We build handling equipment to order for plants that move long, heavy assemblies between stations. We need a design for a battery-driven, radio-controlled mecanum-wheel carrier with scissor lifts.

1. Volume: 12 carriers a year.
2. Load: 10 t on the whole carrier. The workpiece is held in two places at least 1.9 m apart along its length, with 5 t on each. In each place it has two runners, whose centre distance varies from 950 to 1,300 mm. One person must be able to set the supports to it by hand.
3. The supports must come off by hand, with no piece over 15 kg, and leave a flat table. With the table down, 5 t may then stand in its middle on a foot 300 mm square.
4. Lift: support faces at 900 mm or less above the floor when lowered, and a rise of at least 450 mm under full load within 3 minutes.
5. Travel: lengthwise, sideways and turning on the spot, at 18 m/min or more with full load. The floor is level concrete with high spots of up to 10 mm.
6. Aisles: at most 4.7 m long and 2.1 m wide over everything.
7. The service crane lifts 3.2 t. The carrier, or each part that it is split into, must hang from it.
8. Supply: 48 V battery, 4 hours of laden level travel on a charge.
9. On contact at either end, at any travel speed, the carrier must stop before a rigid part of it hits. Stop buttons at every outer corner.
10. A burst hose must not drop the load. The raised table must be locked mechanically for work under it. Without power, staff must be able to raise and lower the table and free the wheels.
11. Indoors, with metal dust.

The designer's answer:

## What the load does to wheels and lifts

I allow 5 t for the carrier itself. On eight wheels, 15 t × 9.81 / 8 gives 18.4 kN a wheel. Each lift raises 5 t, its table and part of its scissor, about 56 kN.

## One long cart or two short ones

A single 5 t body can't hang from a 3.2 t crane. Two carts weigh about 2.5 t each, and their lifts stand 2,140 mm apart, which suits the two holding places. Each has four wheels, a battery and controls.

A bridge on cart A, a 50 mm pin and a tongue on cart B take the pull of a cart, 4 × 1,290 N m / 0.2 m = 26 kN at its peak. The tongue can ride 22 mm up or down the pin, so each cart stands on its own springs. Two rubber mounts damp the play.

## Which way the scissor lies

| Choice | Taken | Alternative, and why it loses |
|---|---|---|
| Scissor | across the cart | along it: opposite drives leave 390 mm between them, and the arms are 680 mm wide |
| Cylinders | inclined, pushing the inner arms | flat, pushing the rollers: 56 kN × cot 9° = 352 kN, or 224 bar in the same bores |
| Wheels | sprung | rigid: on a high spot two diagonal wheels could carry the cart, 37 kN each |

The arms are 1,500 mm between end pins and work from 9° to 29.4°, which raises the table from 650 to 1,150 mm. Two 100 mm cylinders extend 153 mm. At the bottom the table moves 4.05 mm per millimetre of stroke, so they need 56 × 4.05 = 227 kN, or 144 bar. At the top they need about 98 bar. The drive is rated for 180 bar, with relief at 200.

The inner arm is worst at the thrust tube. With the table down and the load central, the feet hold both arms down with 23 kN and the centre pins with 58 kN: (23 × 1.085 + 58 × 0.335) / 2 = 22 kN m an arm. In a 180 × 60 × 10 tube that is about 140 MPa, plus 23 MPa of tension, against 355. A cylinder's 50 mm pin bends with 57 kN × 26 mm, or 120 MPa.

## Holding the table up

Burst valves sit on the cylinders, and a holding valve is in series with the flow valve. For work underneath, a 40 mm bolt is shot behind each lower roller from a lever in the side hatch. The table comes to rest on the bolts at about 1,063 mm, where the rated load presses each with 56 × cot 25.6° / 2 = 58 kN. It acts 29 mm out of the wall and gives about 275 MPa in tempered 42CrMo4, which yields at about 750. Below that height the roller covers the bolt's way, so the bolt can't be shot on the wrong side.

## A wheel that carries 18 kN on one roller

A wheel is 400 mm across, with nine rollers at 45°. With the contact 55 mm off a roller's middle, one needle bearing takes 15 kN against a static 59. The 25 mm axle bends with 14 kN × 21.4 mm, or 195 MPa. The tread is only 14 mm thick at its crown, because the core, bearings and axle fill the rest. I expect it to squeeze by about 13 %, still to be tested.

The 1 kW motor gives 3.2 N m. Through 180:1 at 0.9 efficiency that is about 515 N m, or 20.6 kN at eight wheels. Rolling resistance, taken as 3 %, is 4.4 kN. At 3,000 rpm the carrier travels at 21 m/min.

## Keeping every wheel on the floor

Each drive plate slides on two 40 mm pillars, so a braked wheel doesn't shift along the floor as the springs settle. Two coils give 644 N/mm. The rated load takes 12.3 kN / 644 = 19 mm of the 25 mm travel. A 10 mm high spot under one wheel of four adds 644 × 10 / 4 = 1.6 kN. The wheel stands 150 mm out from the pillars and loads each bush with 18.4 × 150 / (2 × 264) = 5.2 kN, or 3.4 MPa.

## Supports that vanish into the table

Each support has three nylon layers. The lowest is 55 mm high and slides in a recess 55 mm deep, so its top is flush with the table when the upper two are off. A lead screw moves it. Dowels point down, which keeps every top clear. The stack stands 160 mm above the table.

The slides alone would leave their recesses open beside them. For a flat table each slide is run to the end away from its screw's hexagon, and a loose filler closes the rest: an aluminium plate of 388 × 616 × 10 mm, notched over the nuts, on three nylon bars 45 mm high that stand clear of the rods. It weighs about 9 kg. A nylon bar, notched over the rod bracket, closes the last 20 mm behind the slide. The fillers carry a person; the 5 t stand between the recesses.

For a load in the middle, girders stand beside the recesses: 49 kN × 1.48 m / 4 = 18 kN m, about 120 MPa in girders and top plate together.

## Materials and processes for a dozen a year

At this volume I avoid dedicated tools beyond simple jigs, except the tread's mould, which serves 864 rollers a year.

| Pieces | Material | Process, and what it asks |
|---|---|---|
| Frame plates, lugs | S355 | laser, weld; pin holes bored in the lugs before welding |
| Panels, covers | S235 | laser; hand-side edges broken on covers and end panels |
| Arms, ties, table tubes | S355 hollow section | saw, weld; vents where welds close a tube |
| Wheel plates | S355, nickel plated | turn, then mill pockets open to the rim |
| Hubs, roller cores | C45 | turn |
| Treads | rubber (polyurethane) | cure on a grooved core |
| Scissor pins | 42CrMo4 | turn, harden, grind |
| Axles, pillars | hardened shaft steel | machine ends of ground bar |
| Bushes | phosphor bronze | turn, press in |
| Track rails | wear steel 450 HB | laser, weld |
| Support layers | PA6 | saw, drill |
| Recess fillers | aluminium plate on PA6 bars | saw, mill, screw |

Motors, reducers, cylinders, power units, needle bearings, batteries, servo drives and safety devices are bought.

## Cables, hoses and current

Four drives at 25 A, the pump at 39 A and the 24 V converter at 5 A draw 144 A. The peak is 296 A on a 300 A circuit, so each drive must be set to draw no more than 63 A. Two ducts cross the well's floor, one for power and one for signals. Motor cables have slack for the suspension. The control board, relays and fuses sit in an IP65 box, and the needle bearings run behind sealing rings. The servo drives stand outside the box, on the bulkheads. Their bays are open below, at the motors, where dust could short an open drive and start a fire, so the drives are bought sealed to IP65 and cool through their bases, with heat paste under them. At 25 A a drive loses about 60 W, taken as 5 % of 1.2 kW. It has 0.41 m² of bulkhead, which at 8 W/m² K warms by 60 / (0.41 × 8) = 18 K, or about 25 K under the drive.

## Order of assembly and service

1. Weld, machine and paint the frames, scissors and tables.
2. Bring each drive up from below on its pillars and strap, then fit its wheel.
3. Fit battery, pump, controls, prop bolts and end panels.
4. Run the scissor into its tracks, and pin its feet and the cylinders.
5. Fit covers and hatches, run the table onto its rollers, pin it and fit the supports.
6. Couple the carts, bleed and proof load.

A roller comes out toward the rim after two screws. Grease nipples serve the scissor pins and pillars.

## Check against the brief

| Target | Verdict |
|---|---|
| 10 t, holding places 1.9 m apart | arms, pins and prop bolts met by calculation, at 2,140 mm; bed plates, wheel plates and the welds' fatigue must be worked out before release; treads to be tested, proof load to follow |
| Runners 950 to 1,300 mm | met: 830 to 1,450 mm, set by one person with a 24 mm spanner, 44 turns a side from 950 to 1,300 mm |
| Pieces under 15 kg, flat table | met: heaviest layer under 12 kg, fillers about 9 kg; slots of 10 mm stay open at the slides' ends |
| 5 t in the middle | met by calculation: about 120 MPa against 355; to be tested |
| 900 mm low, 450 mm rise | met: 810 mm and 500 mm |
| Rise within 3 min | met: 1.2 min at 2 L/min, plus creep at the ends |
| 18 m/min, all directions | met: 21 m/min lengthwise, and turning 21 × 2.41 / 2.58 = 19.6 m/min at the outer corners; sideways to be tested |
| 10 mm high spots | met with a central load: 6 mm of spring travel left, 2.5 needed |
| 4.7 × 2.1 m | met: 4,440 × 2,054 mm over end edges and scanners |
| Crane 3.2 t | met: about 2.5 t a cart, on four eyes of 2 t each; it needs a spreader beam of at most 0.7 t, since slings that lean inward would press on the table's edge |
| 4 h | not shown: 14.4 kWh × 0.8 / 2.8 kW = 4.1 h, but the 2.8 kW is assumed. The laden draw must be measured; above 2.88 kW the batteries must grow |
| Stop on contact at any speed | not yet shown against walls and what stands on the floor: 109 mm needed and 120 given, on an assumed reaction time and braking. Both must be measured before release; a top speed of 18 m/min would need 92. The edges reach up to 160 mm, or 135 at the corners, and the rated load lowers them by 19. What hangs higher than 116 mm can pass over them without a stop, and what is lower than 65 mm can pass under them; the operator must watch for both. This stays open: the buyer must say whether such things stand in the aisles, and if so the edges must reach higher or lower |
| Stop buttons | met: two on every end panel |
| Burst hose, lock, no power | provided; to be tested. Hand pump: 300 strokes for the whole lift |
| Metal dust | control box, servo drives and roller bearings sealed; the drives' temperature is to be tested. Motors, brakes, encoders, batteries, pump units, charging sockets, switches, lamps and sensors have no stated protection yet, and must be specified to IP65 |

A contact edge 55 mm deep gives about 36 mm. With 0.15 s to react and 3.4 m/s² of braking, 12 m/min uses all of it, and 18 m/min would need 58. The lifting eyes would also stand 16 mm beyond it, so a flat wall would meet them first. Such edges serve only between the carts. Top speed takes 0.35 × 0.15 + 0.35² / (2 × 3.4) = 0.071 m, or 0.089 m if dust on the floor halves the braking. So the outer ends have foam edges 200 mm deep, which stand 129 mm beyond the eyes. They switch within 20 mm and yield 120, and 20 + 89 = 109 are needed.

Each cart has a scanner for one side, and either scanner stops both carts. From between the carts it couldn't see anyone close to the ends of its side, who could be run over, so it stands 80 mm out past the hatch screws and looks along the side. After such a stop the carrier only creeps until that side is clear. The operator must still watch both ends. The treads are highly stressed, so the carrier shouldn't be parked laden until a creep test of the tread shows for how long it may. The buyer must say how long loads stay on it.

The model that follows shows the supports in place, so it leaves out the loose recess fillers, which are delivered with the carrier.

design.py (build123d, millimetres) builds the pieces and their assembly, and ends with product, the parts list, where each made piece names the folder of its shop programs. Its other words: bodies: what moves as one, the first standing still; joins: how the copies of a body hold; joints: a tree, each at 0 in the pose drawn; stops: copies that meet at the end of a range; loops: pins that close a linkage; couples: gears, screws, belts and cables; rolls: how it runs on the floor; springs: their two ends; cables: drawn only; order: each copy with the way it comes from, and how far; show: about six seconds of the product at work; along: threaded on before the wire is fixed; carries: the load of its use; yearly: how many are made in a year; spec: the ratings, loads, sizes and flows of such a product; drives: what moves each axis; tools: tool points with their payload. Part 1 of 4:

FILE: design.py
"""Tandem mecanum carrier: two coupled carts, each on four mecanum wheels, with a hydraulic scissor lift across it."""

import math

from build123d import *


X, Y, Z = Vector(1, 0, 0), Vector(0, 1, 0), Vector(0, 0, 1)
SIDES = (-1, 1)
CORNERS = [(sx, sy) for sy in SIDES for sx in SIDES]
CLEAR = {3: 3.4, 4: 4.5, 5: 5.5, 6: 6.6, 8: 9, 10: 11, 12: 13.5, 16: 17.5, 20: 22}  # ISO 273 clearance holes


def sin(degrees):
    return math.sin(math.radians(degrees))


def cos(degrees):
    return math.cos(math.radians(degrees))


def grid(dx, dy, x=0, y=0):
    """Four spots, dx and dy to each side of (x, y)."""
    return [(x + sx * dx, y + sy * dy) for sx, sy in CORNERS]


def paired(*spots):
    """The spots and their mirror images across x = 0."""
    return [(s * x, y) for x, y in spots for s in (SIDES if x else (1,))]


def circle_of(count, diameter, start=0):
    return [(diameter / 2 * cos(start + k * 360 / count), diameter / 2 * sin(start + k * 360 / count)) for k in range(count)]


# ---------------------------------------------------------------- a cart: x across, y along, from its middle on the floor
CART_L, CART_W, CART_GAP = 1900, 1880, 240
CART_Y = (CART_L + CART_GAP) / 2
SILL, DECK = 65, 450
COVER_T, SKIN_T, FLOOR_T, WALL_T, LUG_T = 4, 6, 8, 12, 20
EDGE_BREAK = 0.5  # on cut edges that a hand meets
FLOOR_Z, RAIL_Z = SILL + FLOOR_T, DECK - FLOOR_T  # top of the floor, underside of the rails
SKIN_X = CART_W / 2 - SKIN_T  # inside of the side plates
PANEL_Y = CART_L / 2 - SKIN_T  # inside of the end panels
END_Y = PANEL_Y - WALL_T  # inside of the end frames
WELL_X, WELL_Y = 895, 375  # the arms' ends pass the side rails with 27, which spares a finger
BAY_Y = WELL_Y + WALL_T
STEP_X, STEP_Y = 560, 410  # where the well's wall steps back in front of the wheels
DRIVE_WALL_X = STEP_X - WALL_T
RAIL_W = 40
COVER_TAB_X, COVER_TAB_Y = 830, 380
COVER_SCREW_X, COVER_SCREW_Y = 915, (400, 918)
SIDE_RAIL_SCREWS = [(COVER_SCREW_X, y) for y in COVER_SCREW_Y]
WELL_RAIL_SCREWS = paired((0, COVER_SCREW_Y[0]), (520, COVER_SCREW_Y[0]))
END_RAIL_SCREWS = [(0, COVER_SCREW_Y[1])]
COVER_SCREWS = paired(*SIDE_RAIL_SCREWS) + WELL_RAIL_SCREWS + END_RAIL_SCREWS
ARCH_R, ARCH_Z = 212, 212
WALL_HOLE_D, WALL_HOLE_AT = 10, (600, 400)
HATCH_W, HATCH_H, HATCH_Z, HATCH_WINDOW, HATCH_OPENING = 465, 238, 252, (150, 130), (400, 180)
HATCH_CORNER, HATCH_SCREWS = 8, grid(217, 104, 0, HATCH_Z)
SERVICE_X, SERVICE_W, SERVICE_TOP = 864, 260, 350
VALVE_PANEL_W = 310
KNOB_AT, SOCKET_AT, FITTING_D, FITTING_FLANGE = (25, 280), (-15, 222), 36, 6
FITTING_SCREWS = paired((24, 0))
SERVICE_SCREWS = [(x + dx, z) for x, z in (KNOB_AT, SOCKET_AT) for dx, _ in FITTING_SCREWS]
DUCT, DUCT_X, DUCT_Z = (60, 40, 3), (-300, -225), FLOOR_Z + 20  # power and signal ducts
WAY_X, WAY_Z, WAY_D = 420, 115, 52  # hoses and heavy cables cross the well here
LEAD_SLOT, LEAD_Y = (30, 150), END_Y - 30  # leads of the lamps and stop buttons
MOTOR_NOTCH_X, MOTOR_NOTCH_R = 185, 100  # the drives go in from below

# ---------------------------------------------------------------- the ends
EYE_X, EYE_Z, EYE_BOSS_D, EYE_BOSS_L = 640, 388, 45, 32
BUTTON_X, STOP_Z, LAMP_Z = 705, 278, 196
STOP_HOLE, LAMP_HOLE = 42, 61
STOP_SCREWS, LAMP_SCREWS = grid(34, 21), grid(50, 21)
CORNER_BOLT_X, CORNER_BOLT_Z = (790, 892), (146, 252, 358)
CORNER_BOLTS = paired(*[(x, z) for x in CORNER_BOLT_X for z in CORNER_BOLT_Z])
BUMPER_H, BUMPER_D, BUMPER_HOOD = 50, 55, (130, 14, 8)  # the hood over its lead: length, depth, height
BUMPER_Z, BUMPER_CAP = SILL + BUMPER_H / 2, 10
END_BUMPER_H, END_BUMPER_D, END_BUMPER_STEP = 95, 200, (775, 70)  # at the outer ends; so far from its middle it is only so high, which clears the panel's screws
BUMPER_SCREWS = paired((280, BUMPER_Z), (840, BUMPER_Z))
BUMPER_LEAD, SENSOR_LEAD, LEAD_HOLE = (400, BUMPER_Z), (750, 240), 14
GROMMETS = {  # hole, plate, wall
    "Lead grommet": (LEAD_HOLE, LEAD_HOLE, SKIN_T, 1.5), "Way grommet": (WAY_D, WAY_D, WALL_T, 3), "Lug grommet": (WAY_D, WAY_D, LUG_T, 3),
    "Slot grommet": (*LEAD_SLOT, WALL_T, 3)}
RATING_W, RATING_H, RATING_T, RATING_Z = 195, 120, 1.5, 335
RATING_SCREWS = grid(90, 52, 0, RATING_Z)
BRIDGE_TUBE, BRIDGE_W, BRIDGE_Z = (180, 100, 10, 15), 360, 365
BRIDGE_Y = (BRIDGE_TUBE[0] - CART_GAP) / 2
# A pin in the bridge and a tongue on cart B take the pull of a cart, 26 kN at its peak; the tongue rides 22 up and down the pin
BRIDGE_WINDOW, BRIDGE_BOLTS = (170, 70, 10), grid(70, 22, 0, BRIDGE_Z)
TONGUE_T, TONGUE_R, TONGUE_EYE, DRAW_FLANGE = 25, 45, 53, (180, 100, 15)
DRAW_BEAM = (45, 90, 6, 9)  # behind the end frame, it leads that pull into the drive walls
BUFFER_D, BUFFER_L, BUFFER_TAP, BUFFER_AT = 75, CART_GAP - BRIDGE_TUBE[0], 14, paired((135, BRIDGE_Z))  # they damp the pin's play
LINK_SOCKET_AT, ANTENNA_AT, LINK_PLUG_L, LINK_BACK = (100, 215), (-100, 215), 45, 12
LINK_FITTING_SCREWS = [(x + dx, z) for x, z in (LINK_SOCKET_AT, ANTENNA_AT) for dx, _ in FITTING_SCREWS]
BAR_X, BAR_Z, BAR_SIZE = 430, 388, (260, 36, 16)
BAR_SCREWS = [(-115, 0), (115, 0)]
BRACKET_T, BRACKET_X, BRACKET_BOTTOM, SHELF_Z, SHELF_L = 6, (770, 912), 122, 305, 170
BRACKET_BOLTS = [(x, z) for x in CORNER_BOLT_X for z in CORNER_BOLT_Z[:2]]
SCANNER_X, SCANNER_OUT, SCANNER_ASIDE = sum(BRACKET_X) / 2, 110, 130  # it stands so far outboard of its bracket's middle, to look along the side
SCANNER_SCREWS, SCANNER_HEAD, SCANNER_LEAD = grid(46, 36), (112, 88, 120, 205), (66, 155)
LINK_BOX, LINK_Z = (100, 76, 100), 199
LINK_SCREWS = grid(35, 25)
SENSOR_FOOT = 3

# ---------------------------------------------------------------- mecanum wheel: z is its axle, pointing outboard
WHEEL_R, WHEEL_W, WHEEL_Y = 200, 190, 665
WHEEL_X = CART_W / 2 - WHEEL_W / 2
ROLLERS, ROLLER_ORBIT, ROLLER_L, ROLLER_END_R = 9, 160, 190, 27.5  # the next roller takes over 5 before the end
ROLLER_R = WHEEL_R - ROLLER_ORBIT
CORE_R, CORE_END_R, CORE_BORE, CORE_L = 26, 19, 27, ROLLER_L + 4  # the tread is 14 thick at the crown and 8 at its ends
TREAD_EASE = (0.6, 6)  # the tread falls away by so much over this length at each end, which spares its edge at the hand-over
TREAD_KEYS, TREAD_KEY_W, TREAD_KEY_R = (-45, -15, 15, 45), 4, 22  # grooves in the core that the tread fills
AXLE_D, AXLE_L, AXLE_TAP, AXLE_HOLE = 25, 216, 21, 10.5
NEEDLE_D, NEEDLE_L = 32, 24
THRUST_D, THRUST_T, END_PLAY = 38, 3, 0.2
PLATE_R, PLATE_BORE, PLATE_IN, WEB_IN, WEB_OUT = 192, 162, 58, 71, 83
PLATE_OUT, HUB_D = WHEEL_W / 2, 214
PLATE_BOLTS = circle_of(12, 192)
# half width and floor of four steps: three clear a roller's end and take its thrust, the last is the fork in which its axle bears
POCKETS = [(40, 78), (34, 92), (30, CORE_L / 2 + THRUST_T + END_PLAY), (AXLE_D / 2 + 0.05, AXLE_L / 2)]
NOTCH_D, NOTCH_FLOOR = 40, 115
PLATE_OUTSIDE = [(PLATE_R - 1, PLATE_IN), (PLATE_R, PLATE_IN + 1), (PLATE_R, PLATE_OUT)]
PLATE_FRONT = [(144, PLATE_OUT), (132, WEB_OUT), (PLATE_BORE / 2 + 1, WEB_OUT), (PLATE_BORE / 2, WEB_OUT - 1)]
PLATE_BLENDS = {PLATE_OUTSIDE[-1]: 6, PLATE_FRONT[0]: 12, PLATE_FRONT[1]: 12}  # rim and dish
PLATE_BACK = [(PLATE_BORE / 2, WEB_IN), (HUB_D / 2, WEB_IN), (HUB_D / 2, WEB_IN - 5), (HUB_D / 2 + 1, WEB_IN - 6), (116, WEB_IN - 6), (123, PLATE_IN)]
SHAFT_D, KEY_W, KEY_H, KEY_L, KEY_SUNK, KEYWAY_TOP = 60, 18, 11, 80, 7, 34.4  # DIN 6885
HUB_BACK, HUB_FRONT, HUB_R = -65, 25, (HUB_D - 0.25) / 2  # faces of the hub's web; its pilot diameter has play
HUB_HOLES, HUB_HOLE_D, HUB_TAP = circle_of(6, 122, 30), 20, 18
HUB_STEP_R, HUB_STEP_Z = 75, 50
HUB_OUTSIDE = [(HUB_R - 1, -WEB_IN), (HUB_R, 1 - WEB_IN), (HUB_R, WEB_IN - 1), (HUB_R - 1, WEB_IN)]
HUB_INSIDE = [(PLATE_BORE / 2 + EDGE_BREAK, WEB_IN), (PLATE_BORE / 2, WEB_IN - EDGE_BREAK), (PLATE_BORE / 2, HUB_STEP_Z), (HUB_STEP_R + EDGE_BREAK, HUB_STEP_Z),
              (HUB_STEP_R, HUB_STEP_Z - EDGE_BREAK), (HUB_STEP_R, HUB_FRONT), (SHAFT_D / 2 + 1, HUB_FRONT), (SHAFT_D / 2, HUB_FRONT - 1),
              (SHAFT_D / 2, HUB_BACK + 1), (SHAFT_D / 2 + 1, HUB_BACK), (PLATE_BORE / 2, HUB_BACK), (PLATE_BORE / 2, EDGE_BREAK - WEB_IN), (PLATE_BORE / 2 + EDGE_BREAK, -WEB_IN)]
WASHER_D, WASHER_T = 90, 12

# ---------------------------------------------------------------- wheel drive and its suspension
DRIVE_X, DRIVE_T, DRIVE_PLATE, BUMP, DROOP = 680, 30, 190, 25, 5  # inboard face of the plate that carries the reducer; its travel up and down
REDUCER_FRAME, REDUCER_PILOT, REDUCER_FLANGE, REDUCER_L, RATIO = 180, 160, 20, 235, 180
REDUCER_BOLTS = circle_of(4, 215, 45)
SHOULDER = WHEEL_X + HUB_BACK - DRIVE_X  # from the reducer's flange to its shaft's shoulder
SHAFT_L = HUB_FRONT - HUB_BACK - 2
MOTOR_FRAME, MOTOR_PILOT, MOTOR_FLANGE, MOTOR_SHAFT = 130, 110, 12, 22
MOTOR_BOLTS = circle_of(4, 145, 45)
CLAMP_X, CLAMP_Z, CLAMP_SEAT = 18, 18 - REDUCER_L, 3.5  # the screw of the reducer's clamping hub
MOTOR_L, BRAKE_L, ENCODER_L = 165, 50, 35
# The plate slides on two upright pillars, so that a braked wheel neither turns nor moves along the floor when the load comes on.
PILLAR_X, PILLAR_Y, PILLAR_D, PILLAR_SPIGOT, PILLAR_TOP = DRIVE_X + DRIVE_T / 2, 150, 40, 35, RAIL_Z - 4
PILLARS, PILLAR_HOLE = [(0, s * PILLAR_Y) for s in SIDES], PILLAR_D + 0.1  # from the axle
PILLAR_TUBE_D, PILLAR_BUSH_D, PILLAR_BUSH_L, PILLAR_FLANGE, PILLAR_PLAY = 65, 48, 30, 8, 0.2
WHEEL_BAY = (STEP_Y + WALL_T - WHEEL_Y, END_Y - WHEEL_Y)  # from the axle to the wheel wall, and to the end frame
STRAP_W, STRAP_T, STRAP_SHORT, STRAP_SCREW, STRAP_COUNTERBORE = 80, 25, 6, 25, (20, 13)  # the strap holds the pillars' feet
STRAP_LUG, STRAP_LUG_HOLES = (90, 40), 23  # its holes lie so far from the wall
STRAP_DOWELS = [(0, y - s * STRAP_LUG_HOLES) for s, y in zip(SIDES, WHEEL_BAY)]
STRAP_SCREWS = paired(*[(STRAP_SCREW, y) for _, y in STRAP_DOWELS])
STRAP_ENDS = [y - s * STRAP_SHORT for s, y in zip(SIDES, WHEEL_BAY)]
STRAP_TOP, SPRING_TOP = SILL + STRAP_T, RAIL_Z - LUG_T
PILLAR_L = PILLAR_TOP - STRAP_TOP
PILLAR_TUBE_Z = (STRAP_TOP + DROOP + PILLAR_FLANGE, SPRING_TOP - BUMP - PILLAR_FLANGE)  # the bushes' flanges are the stops
PILLAR_TUBE_L, PILLAR_TUBE_BORE, PILLAR_SEAT_L = PILLAR_TUBE_Z[1] - PILLAR_TUBE_Z[0], 45, PILLAR_BUSH_L + 2
SPRING_OD, SPRING_WIRE, SPRING_L, SPRING_FREE, SPRING_COILS = 100, 16, 140, 148, 3.5
SEAT_Z = SPRING_TOP - SPRING_L

# ---------------------------------------------------------------- scissor
ARM_HALF, ARM_OVER, ARM_ANGLE = 750, 60, 25
ARM_TUBE = (180, 60, 10, 15)  # depth, width, wall, corner radius
ARM_W = ARM_TUBE[1]
BOSS_BEVEL = 6  # a groove round both ends of each boss is welded full and dressed flush, so that the arm enters its fork; the weld is left out
INNER_Y, OUTER_Y = 225, 310  # 25 between the arms spares a finger
PIN_D, BUSH_D, BOSS_D = 50, 58, 75
CENTRE_PIN_D, CENTRE_BUSH_D, CENTRE_BOSS_D, CENTRE_FLANGE = 60, 68, 85, (OUTER_Y - INNER_Y - ARM_W - 1) / 2
PIN_HEAD, LUG_PLAY, LUG_R, LUG_HOLE = 6, 1, 50, PIN_D + 0.25
FORK = ARM_W / 2 + LUG_PLAY + LUG_T / 2  # from the middle of an arm or an eye to the middle of each lug
FORK_W = 2 * FORK + LUG_T
PIN_GRIP = FORK_W + 0.5
CENTRE_GRIP = OUTER_Y - INNER_Y + ARM_W + 0.5
PIN_TAIL, CENTRE_TAIL = 8.5, 7  # beyond the grip; the tail of a roller's pin is the target of the limit switches
CLIPS = {50: (47, 2, 2.15), 60: (57, 2, 2.15)}  # DIN 471: groove diameter, ring, groove width
# A pin in a fork has no head: a keeper plate after DIN 15058 lies in a slot of it, and holds it to one lug against sliding and turning
KEEPER, KEEPER_PITCH, KEEPER_SLOT, KEEPER_PLAY = (66, 25, 6), 44, 5, 0.5
PIN_BACK, PIN_SPARE = 12, 4  # it stands so far out of the keeper's lug, and of the other
TRACK_ROLLER_D, TRACK_ROLLER_W, ROLLER_FLANGE = 99, 39, 3
TRACK_L, TRACK_X, TRACK_BACK = 230, -715, 85  # every roller runs between two rails on a wall, so far from the middle of its arm
# The load lifts the lower rollers, with up to 19 kN each
TRACK_Y, TRACK_Z, TRACK_GAP, TRACK_RAIL_W = OUTER_Y - TRACK_BACK, 183, TRACK_ROLLER_D + 1, 50  # face of the wall, top of the lower rail
TRACK_TIE, TRACK_TIE_X = (90, 45, 6, 9), -500
TRACK_DROP, TRACK_MARGIN = 65, 12  # from the table's bed plate to the upper rollers; a wall stands so far beyond its rails
SWITCH_D, SWITCH_L, SWITCH_X = 18, 65, [TRACK_X + s * 108 for s in SIDES]  # each sees a roller's pin, 4 off, 3 before the end of its run; the roller stays out of its range
# For work under the raised table a bolt is shot behind each lower roller, by a lever that ends in the side hatch.
PROP_X, PROP_D, PROP_PLAY, PROP_THROW, PROP_TAIL, PROP_TAP = -742, 40, 0.2, 46, 20, 22
PROP_BOSS_D, PROP_BOSS_L = 65, 80
PROP_Y = TRACK_Y - PROP_BOSS_L - 25 - PROP_THROW  # the lever of the bolt that is drawn back
PROP_L = TRACK_Y - PROP_Y + PROP_TAIL
LEVER_D, LEVER_L, LEVER_KNOB, GATE_W, GATE_RISE = 14, 160, 35, 16, 16  # the lever falls into a notch at each end of its gate
FOOT_TUBE, TIE_TUBE, THRUST_TUBE, BEAM_TUBE = (60, 60, 6, 9), (80, 80, 6, 10), (140, 140, 12, 18), (100, 100, 10, 15)
INNER_TIE, THRUST_AT, OUTER_TIES = (650, -45), (-335, 0), [(650, -35), (-430, -35)]  # along an arm toward +x, and above its axis
FOOT_X = ARM_HALF * cos(ARM_ANGLE)
FOOT_Z = TRACK_Z + TRACK_ROLLER_D / 2
SWITCH_LUG, PROP_SWITCH_X, PROP_SWITCH_Z = (50, 40), 32 - SERVICE_X, FOOT_Z - LEVER_D / 2 - 4  # a switch sees the lever only in the notch of the drawn bolt
CENTRE_Z = FOOT_Z + ARM_HALF * sin(ARM_ANGLE)
HEAD_Z = FOOT_Z + 2 * ARM_HALF * sin(ARM_ANGLE)
CYLINDER_Y, CYLINDER_FOOT, ROD_EYE = 105, (200, 135), (-270, 125)  # the rod's eye lies on the inner arms
BORE, BARREL_D, BARREL_FROM, ROD_D, EYE_R, PISTON_L = 100, 121, 60, 60, 45, 70
BEAM_X = CYLINDER_FOOT[0] + 60  # near face of the beam that backs the cylinders' feet

# ---------------------------------------------------------------- table: z from its top
TABLE_W, TABLE_T, TABLE_LOW, TABLE_LIFT = 1850, 10, 650, 500
SEAM_BEVEL = 4  # the top is two plates, bevelled on both faces and butt welded along the middle
EDGE_TUBE, TABLE_BEAM = (45, 45, 4, 6), (90, 45, 5, 8)
EDGE = EDGE_TUBE[0]
TABLE_IN = TABLE_W / 2 - EDGE
RECESS_X, RECESS_W, RECESS_L = 570, 560, 620
RIB_X, CENTRE_RIB_X = (-500, 0, 500), 90
GIRDER, GIRDER_L = (60, 100, 6, 9), 1300  # beside the beams, for the rated load in the middle of the lowered table
GIRDER_Y = RECESS_L / 2 + TABLE_BEAM[0] + GIRDER[0] / 2
BED_Z = -TABLE_T - EDGE  # top of the bed plates
BED_X, BED_Y = (RECESS_X - RECESS_W / 2 - EDGE + 12, TABLE_IN + 20), RECESS_L / 2 + 70
BED_UNDER = BED_Z - WALL_T
HEAD_DROP = -BED_UNDER + TRACK_DROP + TRACK_ROLLER_D / 2  # from the table's top to its pins
TABLE_Z = HEAD_Z + HEAD_DROP
BLOCK_L, BLOCK_W, SLIDE_H, MIDDLE_H, TOP_H, BLOCK_EDGE = 600, 150, 55, 110, 50, 3
BLOCK_X = {"A": (-650, 605), "B": (-620, 395)}
DOWEL_Y, DOWEL_D, DOWEL_L, DOWEL_SOCKET, DOWEL_FIT = 220, 12, 40, 12.5, 12.1  # the dowels point down, so that every layer has a clear top
ROD_Y, GUIDE_D, ROD_SEAT, ROD_SUNK, LEAD = 105, 20, 20.5, 14, 4
ROD_BRACKET, ROD_BRACKET_SCREW = (20, 300, 45), 40  # thickness, length, height
ROD_SPAN = RECESS_W - 2 * ROD_BRACKET[0]
ROD_L = ROD_SPAN + 2 * ROD_SUNK - 0.6
NUT_D, NUT_L, NUT_FLANGE_D, NUT_FLANGE, NUT_SCREW, COLLAR_L = 32, 40, 52, 10, 21, 20
NUT_SCREWS = paired((NUT_SCREW, 0))
HANDLE_PITCH, HANDLE_FOOT, HANDLE_TAP = 110, 3, 16
HANDLE_SCREWS = grid(HANDLE_PITCH / 2, 11)
REMOTE_AT, REMOTE_STOP_AT = (770, -535), (25, -82)

# ---------------------------------------------------------------- battery, hydraulics and controls
BATTERY, BATTERY_Y = (360, 400, 310), -668
BATTERY_PLUG = (60, 80, 25, 140)  # its sizes, and its place toward the well
BATTERY_SCREWS = grid(197, 150)
PUMP_Y, PUMP_AXIS, PUMP_TOP = 808, 95, 165
PUMP_PORTS, PUMP_COIL, PUMP_TERMINALS, TANK_RETURN = [(25, -35), (25, 0), (25, 35)], (-30, 24), -88, (150, 35)
PRESSURE_AT, PRESSURE_L = (-2, -52), 50
HOLDING_AT, COIL_D, COIL_H, STARTER_TOP = (-30, -24), 38, 55, PUMP_TOP + 25
# The hand pump's socket points out of the hatch. Its lever, pulled out to 600, swings 50 degrees there: 8 cm3 at 144 bar take 250 N, and the whole lift 300 strokes.
ROCKER_AT, ROCKER_D, ROCKER_L, ROCKER_PIN, ROCKER_SWING = (24, 30), 24, 38, 10, (-10, 40)  # its pin: above the pump's axis, and off the panel
PUMP_LEVER_D, PUMP_LEVER_TIP, PUMP_LEVER_L, PUMP_LEVER_OUT = 20, 16, 360, 22  # it is kept in two clips behind the hatch
LEVER_CLIPS, CLIP_T = paired((70, 326)), 0.7
PUMP_SCREWS = grid(85, 60)
SERVO, SERVO_AT = (190, 130, 45), (400, 372)
SERVO_SCREWS = [(-105, 0), (105, 0)]
SERVO_LEADS, SERVO_LEAD_OUT = {"encoder": -80, "motor": -45, "feed": 45, "signal": 80}, 17  # outboard of its middle; off the bulkhead
SERVO_PLUG_L, RELIEF_Z = 45, 228
GAUGES = {  # diameter and sheath
    "main": (18, "black rubber"), "feed": (15, "black rubber"), "charge": (12, "black rubber"), "motor": (10, "#e8741c rubber"), "encoder": (6, "#3f9a4a rubber"),
    "core": (6, "black rubber"), "tether": (5, "black rubber"), "link": (10, "black rubber"), "trunk": (8, "grey rubber"), "signal": (5, "grey rubber"), "hose": (13, "black rubber"), "wire": (1, "steel")}
BOX, BOX_WALL, BOX_FLANGE, BOX_LID, GLAND_OUT = (340, 330, 280), 2, (14, 10), 3, 10
LID_SCREWS = grid((BOX[0] + BOX_FLANGE[0]) / 2, 100)
TRAY_W, TRAY_L, TRAY_H, TRAY_Y = 324, 318, 10, 559  # the plate in the box: its top stands TRAY_H over the floor
TRAY_SCREWS = grid(150, 147)
BOARD, BOARD_AT, BOARD_LIFT = (220, 100, 1.6), (-30, -103), 10
BOARD_HOLES = grid(104, 44) + [(0, s * 44) for s in SIDES]
PLUGS = {name: (22 * k - 11 * (len(row) - 1), y) for y, row in (  # upright headers in two rows, from the board's middle
    (-32, ["end 1", "drive 1", "drive 2", "battery", "drive 3", "drive 4", "motion", "safety", "program"]),
    (32, ["end 2", "pump", "limit 1", "limit 2", "height", "valve", "radio", "supply"])) for k, name in enumerate(row)}
UNIT_EAR = 4
UNITS = {  # length, width, height, place on the tray, turn
    "Safety relay": (100, 68, 100, (124, -87), 90), "Converter": (125, 40, 114, (75, 68), 0), "Radio receiver": (70, 60, 35, (111, 15), 0),
    "Precharge relay": (60, 35, 40, (-52, 68), 0), "Main fuse": (100, 44, 45, (69, 121), 0), "Contactor": (130, 60, 90, (-74, 121), 0),
    "Fuse block": (182, 56, 40, (-48, 18), 0), "Minus bar": (172, 24, 40, (-14, -29), 0)}
RELAY_ROW = 18  # the relay has a strip of terminals on each side
RELAY_LEADS = {name: (15 * k - 37, side * RELAY_ROW) for side, row in (
    (1, ["safety", "motion", "safety 1", "holding", "safety 2"]), (-1, ["prop 1", "prop 2", "scanner", "precharge", "contactor", "radio"])) for k, name in enumerate(row)}
STUDS, STUD_PAD, STUD_L = {"Main fuse": (-31, 31), "Contactor": (-50, 50), "Fuse block": (-76,), "Minus bar": (72,)}, 25, 16  # M8, along each unit
BUSBAR = (25, 5)
LINKS = {"Fuse link": (("Main fuse", 0), ("Contactor", 1)), "Bus link": (("Contactor", 0), ("Fuse block", 0))}
CABLE_LUGS, CABLE_LUG = {"plus": (("Main fuse", 1), Y), "minus": (("Minus bar", 0), X)}, (22, 45)  # its barrel stands so far beside the stud, and so high
BRANCHES = {name: PUMP_TERMINALS + 24 * k for k, name in enumerate(["pump", "feed 2", "feed 1", "feed 3", "feed 4", "tap"])}  # x of each terminal on fuse block and minus bar
BRANCH_ROW, FEED_Y, SHEATH_Z = -19, 544, 185  # the terminals across the fuse block; a feed's sheath ends between them and the minus bar
GLANDS = {  # the wall that a cable leaves the control box by, its x or y along that wall in the cart, its height and its gauge
    "plus": (X, 560, 250, "main"), "minus": (X, 530, 250, "main"), "feed 4": (X, FEED_Y, 276, "feed"), "drive 4": (X, 424, 245, "signal"),
    "feed 1": (-X, FEED_Y, 258, "feed"), "feed 2": (-X, FEED_Y, 240, "feed"), "feed 3": (-X, FEED_Y, 276, "feed"), "antenna": (-X, 574, 200, "signal"),
    "end 1": (-X, 424, 155, "trunk"), "drive 1": (-X, 424, 170, "signal"), "drive 2": (-X, 424, 185, "signal"), "battery": (-X, 424, 230, "signal"),
    "drive 3": (-X, 424, 245, "signal"), "prop 1": (-X, 435, 262, "signal"), "prop 2": (-X, 450, 262, "signal"), "safety 1": (-X, 465, 262, "trunk"),
    "limit 1": (-X, 451, 150, "signal"), "limit 2": (-X, 451, 165, "signal"), "height": (-X, 451, 180, "signal"),
    "pump": (Y, PUMP_TERMINALS, 240, "feed"), "safety 2": (Y, -140, 310, "trunk"), "end 2": (Y, -107, 296, "trunk"), "starter": (Y, -85, 296, "signal"),
    "holding": (Y, HOLDING_AT[0], 320, "signal"), "valve": (Y, 3, 332, "signal"), "scanner": (Y, 60, 332, "signal")}
DRAW_WIRE, DRAW_WIRE_AT = (80, 80, 90), (0, 0)
JUNCTION, JUNCTION_X, JUNCTION_Y = (170, 50, 35), -420, 840


def unit_screws(length, width, height, at, turn):
    return [(at[0] + s * (length / 2 + 7) * cos(turn), at[1] + s * (length / 2 + 7) * sin(turn)) for s in SIDES]


def terminal(name, along, across=0):
    """A spot on top of a unit on the tray."""
    _, _, height, (x, y), turn = UNITS[name]
    return round(x + along * cos(turn) - across * sin(turn), 3), round(TRAY_Y + y + along * sin(turn) + across * cos(turn), 3), FLOOR_Z + TRAY_H + height


def stud_of(name, k):
    """The foot of a unit's stud."""
    return Vector(*terminal(name, STUDS[name][k])[:2], FLOOR_Z + TRAY_H + STUD_PAD)


WELL_SCREWS = unit_screws(*DRAW_WIRE, DRAW_WIRE_AT, 0)
JUNCTION_SCREWS = [at for s in SIDES for at in unit_screws(*JUNCTION, (JUNCTION_X, s * JUNCTION_Y), 0)]


def keeper_off(diameter):
    """From the axis of a pin to the middle of its keeper."""
    return diameter / 2 - KEEPER_SLOT + KEEPER_PLAY + KEEPER[1] / 2


def keeper_screws(at, diameter, side):
    """Side 1 has the keeper above the pin, and -1 below."""
    return [(at[0] + s * KEEPER_PITCH / 2, at[1] + side * keeper_off(diameter)) for s in SIDES]


def arm_angle(table_z):
    return math.degrees(math.asin((table_z - HEAD_DROP - FOOT_Z) / (2 * ARM_HALF)))


def rod_eye(angle):
    along, above = ARM_HALF - ROD_EYE[0], ROD_EYE[1]
    return FOOT_X - along * cos(angle) + above * sin(angle), FOOT_Z + along * sin(angle) + above * cos(angle)


ANGLE_LOW, ANGLE_HIGH = arm_angle(TABLE_LOW), arm_angle(TABLE_LOW + TABLE_LIFT)
CYLINDER_SHUT, CYLINDER_L, CYLINDER_OPEN = (math.dist(CYLINDER_FOOT, rod_eye(a)) for a in (ANGLE_LOW, ARM_ANGLE, ANGLE_HIGH))
STROKE = CYLINDER_OPEN - CYLINDER_SHUT
LIFT_DOWN, LIFT_UP = round(CYLINDER_SHUT - CYLINDER_L, 2), round(CYLINDER_OPEN - CYLINDER_L, 2)
PORT_ALONG, PORT_OUT, PORT_D, PORT_PITCH, PORT_DEEP, UNION_L = 185, 85, 16.66, 1.337, 14, 30  # G3/8
PISTON_HOME = 200  # from the foot's pin to the piston of the shut cylinder
BARREL_TO = PISTON_HOME + STROKE + PISTON_L + 70


# ================================================================ sketch and feature helpers
def area(x0, x1, y0, y1, radius=0, mode=Mode.ADD):
    with Locations(((x0 + x1) / 2, (y0 + y1) / 2)):
        if radius:
            RectangleRounded(abs(x1 - x0), abs(y1 - y0), radius, mode=mode)
        else:
            Rectangle(abs(x1 - x0), abs(y1 - y0), mode=mode)


def window(width, height, x, y, radius):
    area(x - width / 2, x + width / 2, y - height / 2, y + height / 2, radius, Mode.SUBTRACT)


def arch(x, z, radius):
    """A round-headed opening that is open below."""
    with Locations((x, z)):
        Circle(radius, mode=Mode.SUBTRACT)
    area(x - radius, x + radius, 0, z, mode=Mode.SUBTRACT)


def holes(diameter, spots):
    with Locations(*spots):
        Circle(diameter / 2, mode=Mode.SUBTRACT)


def cut_edges(plate):
    """The edges of a plate's outline and windows, on both faces."""
    faces = plate.faces().sort_by(Axis.Z)
    return ShapeList(edge for face in (faces[0], faces[-1]) for wire in face.wires() if len(wire.edges()) > 1 for edge in wire.edges())


def lower_mouths(plate):
    """The edges of the round holes in a plate's underside."""
    return ShapeList(wire.edge() for wire in plate.faces().sort_by(Axis.Z)[0].inner_wires())


def tangent(point, centre, radius, side):
    """Where a line from the point touches the circle; side 1 leaves the circle on the line's left."""
    turn = math.atan2(point[1] - centre[1], point[0] - centre[0]) + side * math.acos(radius / math.dist(point, centre))
    return centre[0] + radius * math.cos(turn), centre[1] + radius * math.sin(turn)


def lug_outline(centre, radius, *corners):
    """Corners, counterclockwise, closed by two tangents and an arc round the pin."""
    first, last = tangent(corners[0], centre, radius, -1), tangent(corners[-1], centre, radius, 1)
    with BuildSketch(mode=Mode.PRIVATE) as outline:
        with BuildLine():
            edges = Polyline(first, *corners, last)
            TangentArc(last, first, tangent=edges % 1)
        make_face()
    return outline.sketch


def turned(*profile, mode=Mode.ADD):
    """Revolves corners (radius, z) about z."""
    with BuildSketch(Plane.XZ, mode=Mode.PRIVATE) as section:
        with BuildLine():
            Polyline(*profile, close=True)
        make_face()
    revolve(section.sketch, Axis.Z, mode=mode)


def block(x0, x1, y0, y1, z0, z1, radius=0, mode=Mode.ADD):
    with BuildSketch(Plane.XY.offset(z0), mode=Mode.PRIVATE) as plan:
        area(x0, x1, y0, y1, radius)
    extrude(plan.sketch, z1 - z0, mode=mode)


def slab(length, width, z0, z1, radius=0, mode=Mode.ADD):
    block(-length / 2, length / 2, -width / 2, width / 2, z0, z1, radius, mode)


def rounds(diameter, z0, z1, spots=((0, 0),), plane=Plane.XY, mode=Mode.ADD):
    with BuildSketch(plane.offset(z0), mode=Mode.PRIVATE) as plan:
        with Locations(*spots):
            Circle(diameter / 2)
    extrude(plan.sketch, z1 - z0, mode=mode)


def bores(diameter, z0, z1, spots=((0, 0),), plane=Plane.XY):
    rounds(diameter, z0, z1, spots, plane, Mode.SUBTRACT)


def drilled(diameter, depth, at, way, pitch=0):
    """A blind hole with its drill's point; with a pitch it is tapped to that depth, and drilled three pitches deeper."""
    core, floor = (diameter - pitch) / 2, depth + 3 * pitch
    steps = [(diameter / 2, depth), (core, depth)] if pitch else []
    with BuildPart(mode=Mode.PRIVATE) as tool:
        turned((0, 0), (diameter / 2, 0), *steps, (core, floor), (0, floor + 0.6 * core))
    add(Plane(at, z_dir=way).location * tool.part, mode=Mode.SUBTRACT)


def box_tube(section, length):
    """Rectangular hollow section along x, its first size along y."""
    width, height, wall, radius = section
    with BuildSketch(Plane.YZ, mode=Mode.PRIVATE) as profile:
        RectangleRounded(width, height, radius)
        RectangleRounded(width - 2 * wall, height - 2 * wall, radius - wall, mode=Mode.SUBTRACT)
    extrude(profile.sketch, length / 2, both=True)


def folded(corners, thickness, radius, width):
    """Bent sheet, centred on x: the corners (y, z) of its middle line, rounded to the inside radius."""
    with BuildSketch(Plane.YZ, mode=Mode.PRIVATE) as profile:
        with BuildLine():
            FilletPolyline(*corners, radius=radius + thickness / 2)
        trace(line_width=thickness)
    extrude(profile.sketch, width / 2, both=True)


def sleeve(bore, outside, length, flange_d=0, flange=0):
    """Outer and inner corners of a boss or bush that stands on z = 0, its flange below; both ends have lead-ins."""
    r, big = bore / 2, outside / 2
    foot = [(flange_d / 2, -flange), (flange_d / 2, 0), (big, 0)] if flange else [(big - 0.5, 0), (big, 0.5)]
    return foot + [(big, length - 1), (big - 0.5, length)], [(r + 0.5, length), (r, length - 0.5), (r, 0.5 - flange), (r + 0.5, -flange)]


def pin(diameter, head_d, grip, tail):
    """Corners of a headed pin along +z, 0.04 under size, with a DIN 471 groove behind the grip."""
    r, (groove, _, width) = diameter / 2 - 0.02, CLIPS[diameter]
    return [(head_d / 2 - 1, -PIN_HEAD), (head_d / 2, 1 - PIN_HEAD), (head_d / 2, 0), (r, 0), (r, grip), (groove / 2, grip),
            (groove / 2, grip + width), (r, grip + width), (r, grip + tail - 1), (r - 1, grip + tail)]


def plain_pin(diameter, start, end):
    """Corners of a pin without a head, with a lead-in at both ends."""
    r = diameter / 2
    return [(r - 1, start), (r, start + 1), (r, end - 1), (r - 1, end)]


TIGHT, BUSH_PLAY = 0.08, 0.12  # of the bronze bushes: pressed in, their bores close by 0.07
SLEEVES = {
    "Eye boss": (sleeve(20, EYE_BOSS_D, EYE_BOSS_L)[0], [(10, EYE_BOSS_L), (10, 0)]),
    "Prop boss": sleeve(PROP_D, PROP_BOSS_D, PROP_BOSS_L),
    "Pillar bush": sleeve(PILLAR_D + PILLAR_PLAY, PILLAR_BUSH_D + TIGHT, PILLAR_BUSH_L, 60, PILLAR_FLANGE),
    "End boss": sleeve(BUSH_D, BOSS_D, ARM_W),
    "End bush": sleeve(PIN_D + BUSH_PLAY, BUSH_D + TIGHT, ARM_W),
    "Centre boss": sleeve(CENTRE_BUSH_D, CENTRE_BOSS_D, ARM_W),
    "Centre bush": sleeve(CENTRE_PIN_D + BUSH_PLAY, CENTRE_BUSH_D + TIGHT, ARM_W, 80, CENTRE_FLANGE),
    "Track roller": sleeve(BUSH_D, TRACK_ROLLER_D, TRACK_ROLLER_W),
    "Roller bush": sleeve(PIN_D + BUSH_PLAY, BUSH_D + TIGHT, TRACK_ROLLER_W, 70, ROLLER_FLANGE)}
PINS = {"End pin": pin(PIN_D, 62, PIN_GRIP, PIN_TAIL), "Centre pin": pin(CENTRE_PIN_D, 76, CENTRE_GRIP, CENTRE_TAIL)}
KEPT = {"Fork pin": (PIN_D, FORK_W)}
PINS |= {name: plain_pin(diameter - 0.04, -PIN_BACK, width + PIN_SPARE) for name, (diameter, width) in KEPT.items()}
PROP_BOLT = plain_pin(PROP_D - PROP_PLAY, -PROP_TAIL, PROP_L - PROP_TAIL)
PILLAR = [(PILLAR_SPIGOT / 2 - 0.5, 1 - STRAP_T), ((PILLAR_SPIGOT + 0.06) / 2, 3 - STRAP_T), ((PILLAR_SPIGOT + 0.06) / 2, 0), (PILLAR_D / 2, 0),
          (PILLAR_D / 2, PILLAR_L - 2), (PILLAR_D / 2 - 1, PILLAR_L)]  # its spigot is 0.06 tight
CORE_SEAT, NEEDLE_SEAT = CORE_L / 2 - 0.5 - NEEDLE_L, NEEDLE_D - 0.025
CORE_INSIDE = [(NEEDLE_SEAT / 2 + 0.3, CORE_L / 2), (NEEDLE_SEAT / 2, CORE_L / 2 - 0.3), (NEEDLE_SEAT / 2, CORE_SEAT), (CORE_BORE / 2, CORE_SEAT)]
GREASE_D, GREASE_WAYS = 4, {"Pillar": (86,), "Fork pin": (FORK_W / 2,), "End pin": (45, 72), "Centre pin": (30, 82)}  # from under the head or the keeper, or from a pillar's top
VENT_D = 5  # in each tube that its welds close


# ================================================================ frame: plates are drawn flat, their middle plane at z = 0
FLOOR_TAPS = {8: [(x, BATTERY_Y + y) for x, y in BATTERY_SCREWS] + [(x, PUMP_Y + y) for x, y in PUMP_SCREWS],
              6: [(x, TRAY_Y + y) for x, y in TRAY_SCREWS] + WELL_SCREWS + JUNCTION_SCREWS}


def make_floor():
    with BuildPart() as part:
        with BuildSketch():
            Rectangle(2 * SKIN_X, 2 * (STEP_Y + WALL_T))
            Rectangle(2 * STEP_X, 2 * END_Y)
            for sx, sy in CORNERS:
                area(sx * MOTOR_NOTCH_X, sx * (STEP_X + 40), sy * (WHEEL_Y - MOTOR_NOTCH_R), sy * (WHEEL_Y + MOTOR_NOTCH_R), 20, Mode.SUBTRACT)
            for thread, spots in FLOOR_TAPS.items():
                holes(thread, spots)
        extrude(amount=FLOOR_T / 2, both=True)
        chamfer(cut_edges(part) + lower_mouths(part), EDGE_BREAK)
    return part.part


def make_side_plate():
    with BuildPart() as part:
        with BuildSketch():
            area(-PANEL_Y, PANEL_Y, SILL, DECK)
            for s in SIDES:
                arch(s * WHEEL_Y, ARCH_Z, ARCH_R)
            window(*HATCH_OPENING, 0, HATCH_Z, 10)
            holes(6, HATCH_SCREWS)
        extrude(amount=SKIN_T / 2, both=True)
        chamfer(cut_edges(part), EDGE_BREAK)
    return part.part


def make_side_rail():
    with BuildPart() as part:
        with BuildSketch():
            area(WELL_X, SKIN_X, -END_Y, END_Y)
            holes(6, [(x, s * y) for x, y in SIDE_RAIL_SCREWS for s in SIDES])
        extrude(amount=FLOOR_T / 2, both=True)
    return part.part


def make_end_rail():
    with BuildPart() as part:
        with BuildSketch():
            area(-WELL_X, WELL_X, END_Y - RAIL_W, END_Y)
            holes(6, END_RAIL_SCREWS)
        extrude(amount=FLOOR_T / 2, both=True)
    return part.part


def make_well_rail():
    with BuildPart() as part:
        with BuildSketch():
            area(-STEP_X, STEP_X, WELL_Y, STEP_Y + RAIL_W)
            area(-WELL_X, WELL_X, STEP_Y, STEP_Y + RAIL_W)
            holes(6, WELL_RAIL_SCREWS)
        extrude(amount=FLOOR_T / 2, both=True)
    return part.part


def make_end_frame():
    with BuildPart() as part:
        with BuildSketch():
            area(-SKIN_X, SKIN_X, SILL, DECK)
            window(380, 150, 0, 215, 25)
            for s in SIDES:
                window(270, 200, s * 375, 240, 25)
                window(132, 165, s * BUTTON_X, (STOP_Z + LAMP_Z) / 2, 12)
            holes(EYE_BOSS_D + 0.4, paired((EYE_X, EYE_Z)))
            holes(LEAD_HOLE, BUMPER_SCREWS + paired(BUMPER_LEAD, (BAR_X, BAR_Z)))
            holes(8, CORNER_BOLTS)
            holes(12, BRIDGE_BOLTS + BUFFER_AT)
        extrude(amount=WALL_T / 2, both=True)
        chamfer(cut_edges(part).filter_by_position(Axis.Y, 0, RAIL_Z), EDGE_BREAK)  # the top stays square, for the end rail's weld
    return part.part


def make_bulkhead():
    with BuildPart() as part:
        with BuildSketch():
            area(-STEP_X, STEP_X, FLOOR_Z, RAIL_Z)
            for x in DUCT_X:  # mouths of the ducts
                window(DUCT[0] - 2 * DUCT[2], 2 * (DUCT[1] - DUCT[2]), x, FLOOR_Z, 8)
            holes(WAY_D, paired((WAY_X, WAY_Z)))
            holes(6, paired(*[(SERVO_AT[0] + x, z) for x, _ in SERVO_SCREWS for z in (SERVO_AT[1], RELIEF_Z)]))
        extrude(amount=WALL_T / 2, both=True)
    return part.part


def make_drive_wall():
    with BuildPart() as part:
        with BuildSketch():
            area(BAY_Y, END_Y, FLOOR_Z, RAIL_Z)
            arch(WHEEL_Y, WHEEL_R + BUMP, MOTOR_NOTCH_R)
            with Locations((LEAD_Y, (STOP_Z + LAMP_Z) / 2)):
                SlotOverall(*LEAD_SLOT[::-1], rotation=90, mode=Mode.SUBTRACT)
        extrude(amount=WALL_T / 2, both=True)
        chamfer(cut_edges(part), EDGE_BREAK)
    return part.part


def make_wheel_wall():
    with BuildPart() as part:
        with BuildSketch():
            area(STEP_X, SKIN_X, FLOOR_Z, RAIL_Z)
            holes(WALL_HOLE_D, [WALL_HOLE_AT])
        extrude(amount=WALL_T / 2, both=True)
    return part.part


def make_strap_lug():  # y = 0 is its wall
    with BuildPart() as part:
        with BuildSketch():
            area(-STRAP_LUG[0] / 2, STRAP_LUG[0] / 2, 0, STRAP_LUG[1])
            holes(12, paired((STRAP_SCREW, STRAP_LUG_HOLES)))
            holes(DOWEL_D, [(0, STRAP_LUG_HOLES)])
        extrude(amount=LUG_T / 2, both=True)
    return part.part


def make_spring_bracket():  # it spans the wheel's bay, and takes both springs and the pillars' tops
    with BuildPart() as part:
        with BuildSketch():
            area(STEP_X - PILLAR_X, SPRING_OD / 2, *WHEEL_BAY)
            window(90, 160, -60, 0, 25)
            holes(PILLAR_HOLE, PILLARS)
        extrude(amount=LUG_T / 2, both=True)
    return part.part


def make_sleeve(name):
    with BuildPart() as part:
        turned(*SLEEVES[name][0], *SLEEVES[name][1])
    return part.part


def make_eye_boss():  # M20
    return make_sleeve("Eye boss")


def make_prop_boss():
    return make_sleeve("Prop boss")


def make_prop_bolt():  # z = 0 is its lever, which stands toward +x
    with BuildPart() as part:
        turned((0, PROP_BOLT[0][1]), *PROP_BOLT, (0, PROP_BOLT[-1][1]))
        drilled(12, PROP_TAP, (PROP_BOLT[1][0], 0, 0), -X, 1.75)
    return part.part


def make_switch_lug():  # on the back of the valve panel; M18 x 1
    root = -SERVICE_X - PROP_SWITCH_X
    with BuildPart() as part:
        with BuildSketch():
            area(root, root + SWITCH_LUG[0], -SWITCH_LUG[1] / 2, SWITCH_LUG[1] / 2)
            holes(SWITCH_D, [(0, 0)])
        extrude(amount=LUG_T / 2, both=True)
    return part.part


def service_outline(width):
    with BuildSketch(mode=Mode.PRIVATE) as outline:
        area(-width / 2, width / 2, FLOOR_Z, SERVICE_TOP)
        holes(FITTING_D + 1, [KNOB_AT, SOCKET_AT])
        holes(4, SERVICE_SCREWS)
    return outline.sketch


def make_service_panel():
    with BuildPart() as part:
        with BuildSketch():
            add(service_outline(SERVICE_W))
        extrude(amount=SKIN_T / 2, both=True)
    return part.part


def make_valve_panel():  # with a gate for the lever of each prop bolt
    notch = FOOT_Z + (GATE_W - LEVER_D) / 2
    with BuildPart() as part:
        with BuildSketch():
            add(service_outline(VALVE_PANEL_W))
            holes(4, LEVER_CLIPS)
            with Locations(*paired((PROP_Y + PROP_THROW / 2, notch + GATE_RISE))):
                SlotCenterToCenter(PROP_THROW, GATE_W, mode=Mode.SUBTRACT)
            with Locations(*paired((PROP_Y, notch + GATE_RISE / 2), (PROP_Y + PROP_THROW, notch + GATE_RISE / 2))):
                SlotCenterToCenter(GATE_RISE, GATE_W, rotation=90, mode=Mode.SUBTRACT)
        extrude(amount=SKIN_T / 2, both=True)
    return part.part


def vent(section):
    """A hole in the middle of a tube's wall on -y."""
    bores(VENT_D, section[0] / 2 - section[2] - 1, section[0], plane=Plane.XZ)


def make_tube(section, length, closed=True):
    with BuildPart() as part:
        box_tube(section, length)
        if closed:
            vent(section)
    return part.part


TUBES = {  # section and length of the square-cut hollow sections, and False if their ends stay open
    "Cable duct": ((*DUCT, 5), 2 * WELL_Y, False), "Cylinder beam": (BEAM_TUBE, 2 * WELL_Y), "Track tie": (TRACK_TIE, 2 * WELL_Y),
    "Inner tie": (FOOT_TUBE, 2 * INNER_Y - ARM_W), "Outer tie": (TIE_TUBE, 2 * OUTER_Y - ARM_W), "Thrust tube": (THRUST_TUBE, 2 * INNER_Y - ARM_W),
    "Table beam": (TABLE_BEAM, 2 * TABLE_IN), "Recess rib": (EDGE_TUBE, RECESS_L), "Table rib": (EDGE_TUBE, TABLE_IN - GIRDER_Y - GIRDER[0] / 2),
    "Table girder": (GIRDER, GIRDER_L, False), "Centre rib": (TABLE_BEAM, RECESS_L)}


def make_cable_duct():
    return make_tube(*TUBES["Cable duct"])


def make_cylinder_beam():
    return make_tube(*TUBES["Cylinder beam"])


def make_track_tie():
    return make_tube(*TUBES["Track tie"])


def make_draw_beam():  # the leads of the sensor bars pass through it
    with BuildPart() as part:
        box_tube(DRAW_BEAM, 2 * DRIVE_WALL_X)
        bores(LEAD_HOLE, -DRAW_BEAM[0], DRAW_BEAM[0], paired((BAR_X, BAR_Z - BRIDGE_Z)), Plane.XZ)
    return part.part

def make_track_wall():  # from the side plate to the top of the tie
    tie_x, tie_z, front, top = TRACK_TIE_X - TRACK_TIE[0] / 2, FLOOR_Z + TRACK_TIE[1], TRACK_X + TRACK_L / 2 + 25, TRACK_Z + TRACK_GAP + LUG_T + TRACK_MARGIN
    with BuildPart() as part:
        with BuildSketch():
            Polygon((-SKIN_X, FLOOR_Z), (tie_x, FLOOR_Z), (tie_x, tie_z), (TRACK_TIE_X + 30, tie_z), (TRACK_TIE_X + 30, tie_z + 20), (front, TRACK_Z + 10),
                    (front, top), (-SKIN_X, top), align=None)
            holes(30, [(-SKIN_X, HATCH_SCREWS[0][1])])  # clears a screw of the hatch
            holes(SWITCH_D, [(x, FOOT_Z) for x in SWITCH_X])  # M18 x 1
            holes(PROP_BOSS_D + 0.4, [(PROP_X, FOOT_Z)])
        extrude(amount=LUG_T / 2, both=True)
    return part.part


def make_track_rail():
    with BuildPart() as part:
        with BuildSketch():
            Rectangle(TRACK_L, TRACK_RAIL_W)
        extrude(amount=LUG_T / 2, both=True)
    return part.part


def make_track_hanger():  # the wall of an upper track; it hangs from y = 0
    with BuildPart() as part:
        with BuildSketch():
            area(-TRACK_L / 2 - TRACK_MARGIN, TRACK_L / 2 + TRACK_MARGIN, -TRACK_DROP - TRACK_GAP - LUG_T - TRACK_MARGIN, 0)
        extrude(amount=LUG_T / 2, both=True)
    return part.part


def make_cylinder_foot():
    with BuildPart() as part:
        with BuildSketch():
            add(lug_outline(CYLINDER_FOOT, LUG_R, (CYLINDER_FOOT[0] - 65, FLOOR_Z), (BEAM_X, FLOOR_Z), (BEAM_X, FLOOR_Z + 85)))
            holes(LUG_HOLE, [CYLINDER_FOOT])
            holes(8, keeper_screws(CYLINDER_FOOT, PIN_D, -1))
        extrude(amount=LUG_T / 2, both=True)
    return part.part


def make_foot_lug():  # from the top of the cylinder beam to the side plate; it dips under the inner tie
    tail, top, low = BEAM_X + BEAM_TUBE[0], FLOOR_Z + BEAM_TUBE[1], FLOOR_Z + 85
    with BuildPart() as part:
        with BuildSketch():
            add(lug_outline((FOOT_X, FOOT_Z), LUG_R, (FOOT_X - 60, low), (WAY_X + 125, low), (WAY_X + 35, top + 30), (BEAM_X + 20, top + 30),
                            (BEAM_X + 20, top), (tail, top), (tail, FLOOR_Z), (SKIN_X, FLOOR_Z), (SKIN_X, low)))
            holes(LUG_HOLE, [(FOOT_X, FOOT_Z)])
            holes(8, keeper_screws((FOOT_X, FOOT_Z), PIN_D, -1))
            holes(WAY_D, [(WAY_X, WAY_Z)])
        extrude(amount=LUG_T / 2, both=True)
    return part.part


# ================================================================ panels and covers
def panel_outline():
    with BuildSketch(mode=Mode.PRIVATE) as outline:
        area(-CART_W / 2, CART_W / 2, SILL, DECK)
        holes(CLEAR[20], paired((EYE_X, EYE_Z)))
        holes(CLEAR[8], CORNER_BOLTS)
        holes(CLEAR[6], BUMPER_SCREWS)
        holes(LEAD_HOLE, paired(BUMPER_LEAD))
        for z, opening, screws in ((STOP_Z, STOP_HOLE, STOP_SCREWS), (LAMP_Z, LAMP_HOLE, LAMP_SCREWS)):
            holes(opening, paired((BUTTON_X, z)))
            holes(CLEAR[4], paired(*[(BUTTON_X + dx, z + dz) for dx, dz in screws]))
    return outline.sketch


def make_end_panel():
    with BuildPart() as part:
        with BuildSketch():
            add(panel_outline())
            holes(4, RATING_SCREWS)
        extrude(amount=SKIN_T / 2, both=True)
        chamfer(cut_edges(part), EDGE_BREAK)
    return part.part


def make_link_panel():
    with BuildPart() as part:
        with BuildSketch():
            add(panel_outline())
            holes(CLEAR[12], BRIDGE_BOLTS + BUFFER_AT)
            holes(FITTING_D + 1, [LINK_SOCKET_AT, ANTENNA_AT])
            holes(4, LINK_FITTING_SCREWS)
            holes(5, paired(*[(BAR_X + dx, BAR_Z) for dx, _ in BAR_SCREWS]))
            holes(LEAD_HOLE, paired((BAR_X, BAR_Z), SENSOR_LEAD))
        extrude(amount=SKIN_T / 2, both=True)
        chamfer(cut_edges(part), EDGE_BREAK)
    return part.part


def make_deck_cover():
    with BuildPart() as part:
        with BuildSketch():
            area(-CART_W / 2, CART_W / 2, STEP_Y, CART_L / 2)
            area(-STEP_X, STEP_X, WELL_Y, STEP_Y)
            for s in SIDES:
                area(s * COVER_TAB_X, s * CART_W / 2, COVER_TAB_Y, STEP_Y)
            holes(CLEAR[6], COVER_SCREWS)
        extrude(amount=COVER_T / 2, both=True)
        chamfer(cut_edges(part), EDGE_BREAK)
    return part.part


def make_hatch():
    with BuildPart() as part:
        with BuildSketch():
            with Locations((0, HATCH_Z)):
                outline = Rectangle(HATCH_W, HATCH_H)
            chamfer(outline.vertices(), HATCH_CORNER)
            window(*HATCH_WINDOW, 0, HATCH_Z, 6)
            holes(CLEAR[6], HATCH_SCREWS)
        extrude(amount=COVER_T / 2, both=True)
        chamfer(cut_edges(part), EDGE_BREAK)
    return part.part


def make_rating_plate():
    with BuildPart() as part:
        with BuildSketch():
            with Locations((0, RATING_Z)):
                RectangleRounded(RATING_W, RATING_H, 3)
            holes(CLEAR[4], RATING_SCREWS)
        extrude(amount=RATING_T / 2, both=True)
    return part.part


BRIDGE_HOLES, BUFFER_HOLES = ([(x, z - BRIDGE_Z) for x, z in spots] for spots in (BRIDGE_BOLTS, BUFFER_AT))
BRIDGE_TAPS = [(x, y - BRIDGE_Y) for y, x in keeper_screws((0, 0), PIN_D, 1)]


def make_coupling_bridge():  # its wall on -y is bolted to cart A
    with BuildPart() as part:
        box_tube(BRIDGE_TUBE, BRIDGE_W)
        bores(CLEAR[12], 0, BRIDGE_TUBE[0], BRIDGE_HOLES, Plane.XZ)
        bores(CLEAR[12], -BRIDGE_TUBE[0], 0, BUFFER_HOLES, Plane.XZ)
        bores(LUG_HOLE, -BRIDGE_TUBE[1], BRIDGE_TUBE[1], [(0, -BRIDGE_Y)])
        bores(8, 0, BRIDGE_TUBE[1], BRIDGE_TAPS)
        with BuildSketch(Plane.XZ.offset(-BRIDGE_TUBE[0] / 2)):
            RectangleRounded(*BRIDGE_WINDOW)
        extrude(amount=BRIDGE_TUBE[2], mode=Mode.SUBTRACT)
    return part.part


def make_draw_tongue():  # its eye lies midway between the carts
    root = CART_GAP / 2 - DRAW_FLANGE[2]
    with BuildPart() as part:
        with BuildSketch():
            add(lug_outline((0, 0), TONGUE_R, (TONGUE_R, root), (-TONGUE_R, root)))
            holes(TONGUE_EYE, [(0, 0)])
        extrude(amount=TONGUE_T / 2, both=True)
    return part.part


def make_draw_flange():
    with BuildPart() as part:
        with BuildSketch():
            RectangleRounded(*DRAW_FLANGE[:2], 8)
            holes(CLEAR[12], BRIDGE_HOLES)
        extrude(amount=DRAW_FLANGE[2] / 2, both=True)
    return part.part


BRACKET_HOLES = [(x - SCANNER_X, z) for x, z in BRACKET_BOLTS]
LINK_HOLES = [(x, LINK_Z + z) for x, z in LINK_SCREWS]


def make_scanner_bracket():
    t = BRACKET_T
    with BuildPart() as part:
        folded([(t / 2, BRACKET_BOTTOM), (t / 2, SHELF_Z - t / 2), (SHELF_L, SHELF_Z - t / 2)], t, t, BRACKET_X[1] - BRACKET_X[0])
        block(0, SCANNER_ASIDE + SCANNER_HEAD[0] / 2, 30, SHELF_L, SHELF_Z - t, SHELF_Z, 20)  # the shelf reaches past the cart's side
        bores(CLEAR[8], 0, -t, BRACKET_HOLES, Plane.XZ)
        bores(5, SHELF_Z - t, SHELF_Z, [(SCANNER_ASIDE + x, SCANNER_OUT + y) for x, y in SCANNER_SCREWS])
    return part.part


def make_sensor_plate():
    half = (BRACKET_X[1] - BRACKET_X[0]) / 2
    with BuildPart() as part:
        with BuildSketch():
            area(-half, half, BRACKET_BOTTOM, 2 * LINK_Z - BRACKET_BOTTOM, 12)
            holes(CLEAR[8], BRACKET_HOLES)
            holes(5, LINK_HOLES)
        extrude(amount=BRACKET_T / 2, both=True)
    return part.part


TRAY_TAPS = [spot for unit in UNITS.values() for spot in unit_screws(*unit)]
TRAY_STANDOFFS = [(BOARD_AT[0] + x, BOARD_AT[1] + y) for x, y in BOARD_HOLES]


def make_control_tray():  # the mounting plate of the control box
    with BuildPart() as part:
        with BuildSketch():
            RectangleRounded(TRAY_W, TRAY_L, 6)
            holes(CLEAR[6], TRAY_SCREWS)
            holes(4, TRAY_TAPS)
            holes(4.2, TRAY_STANDOFFS)
        extrude(amount=COVER_T / 2, both=True)
    return part.part
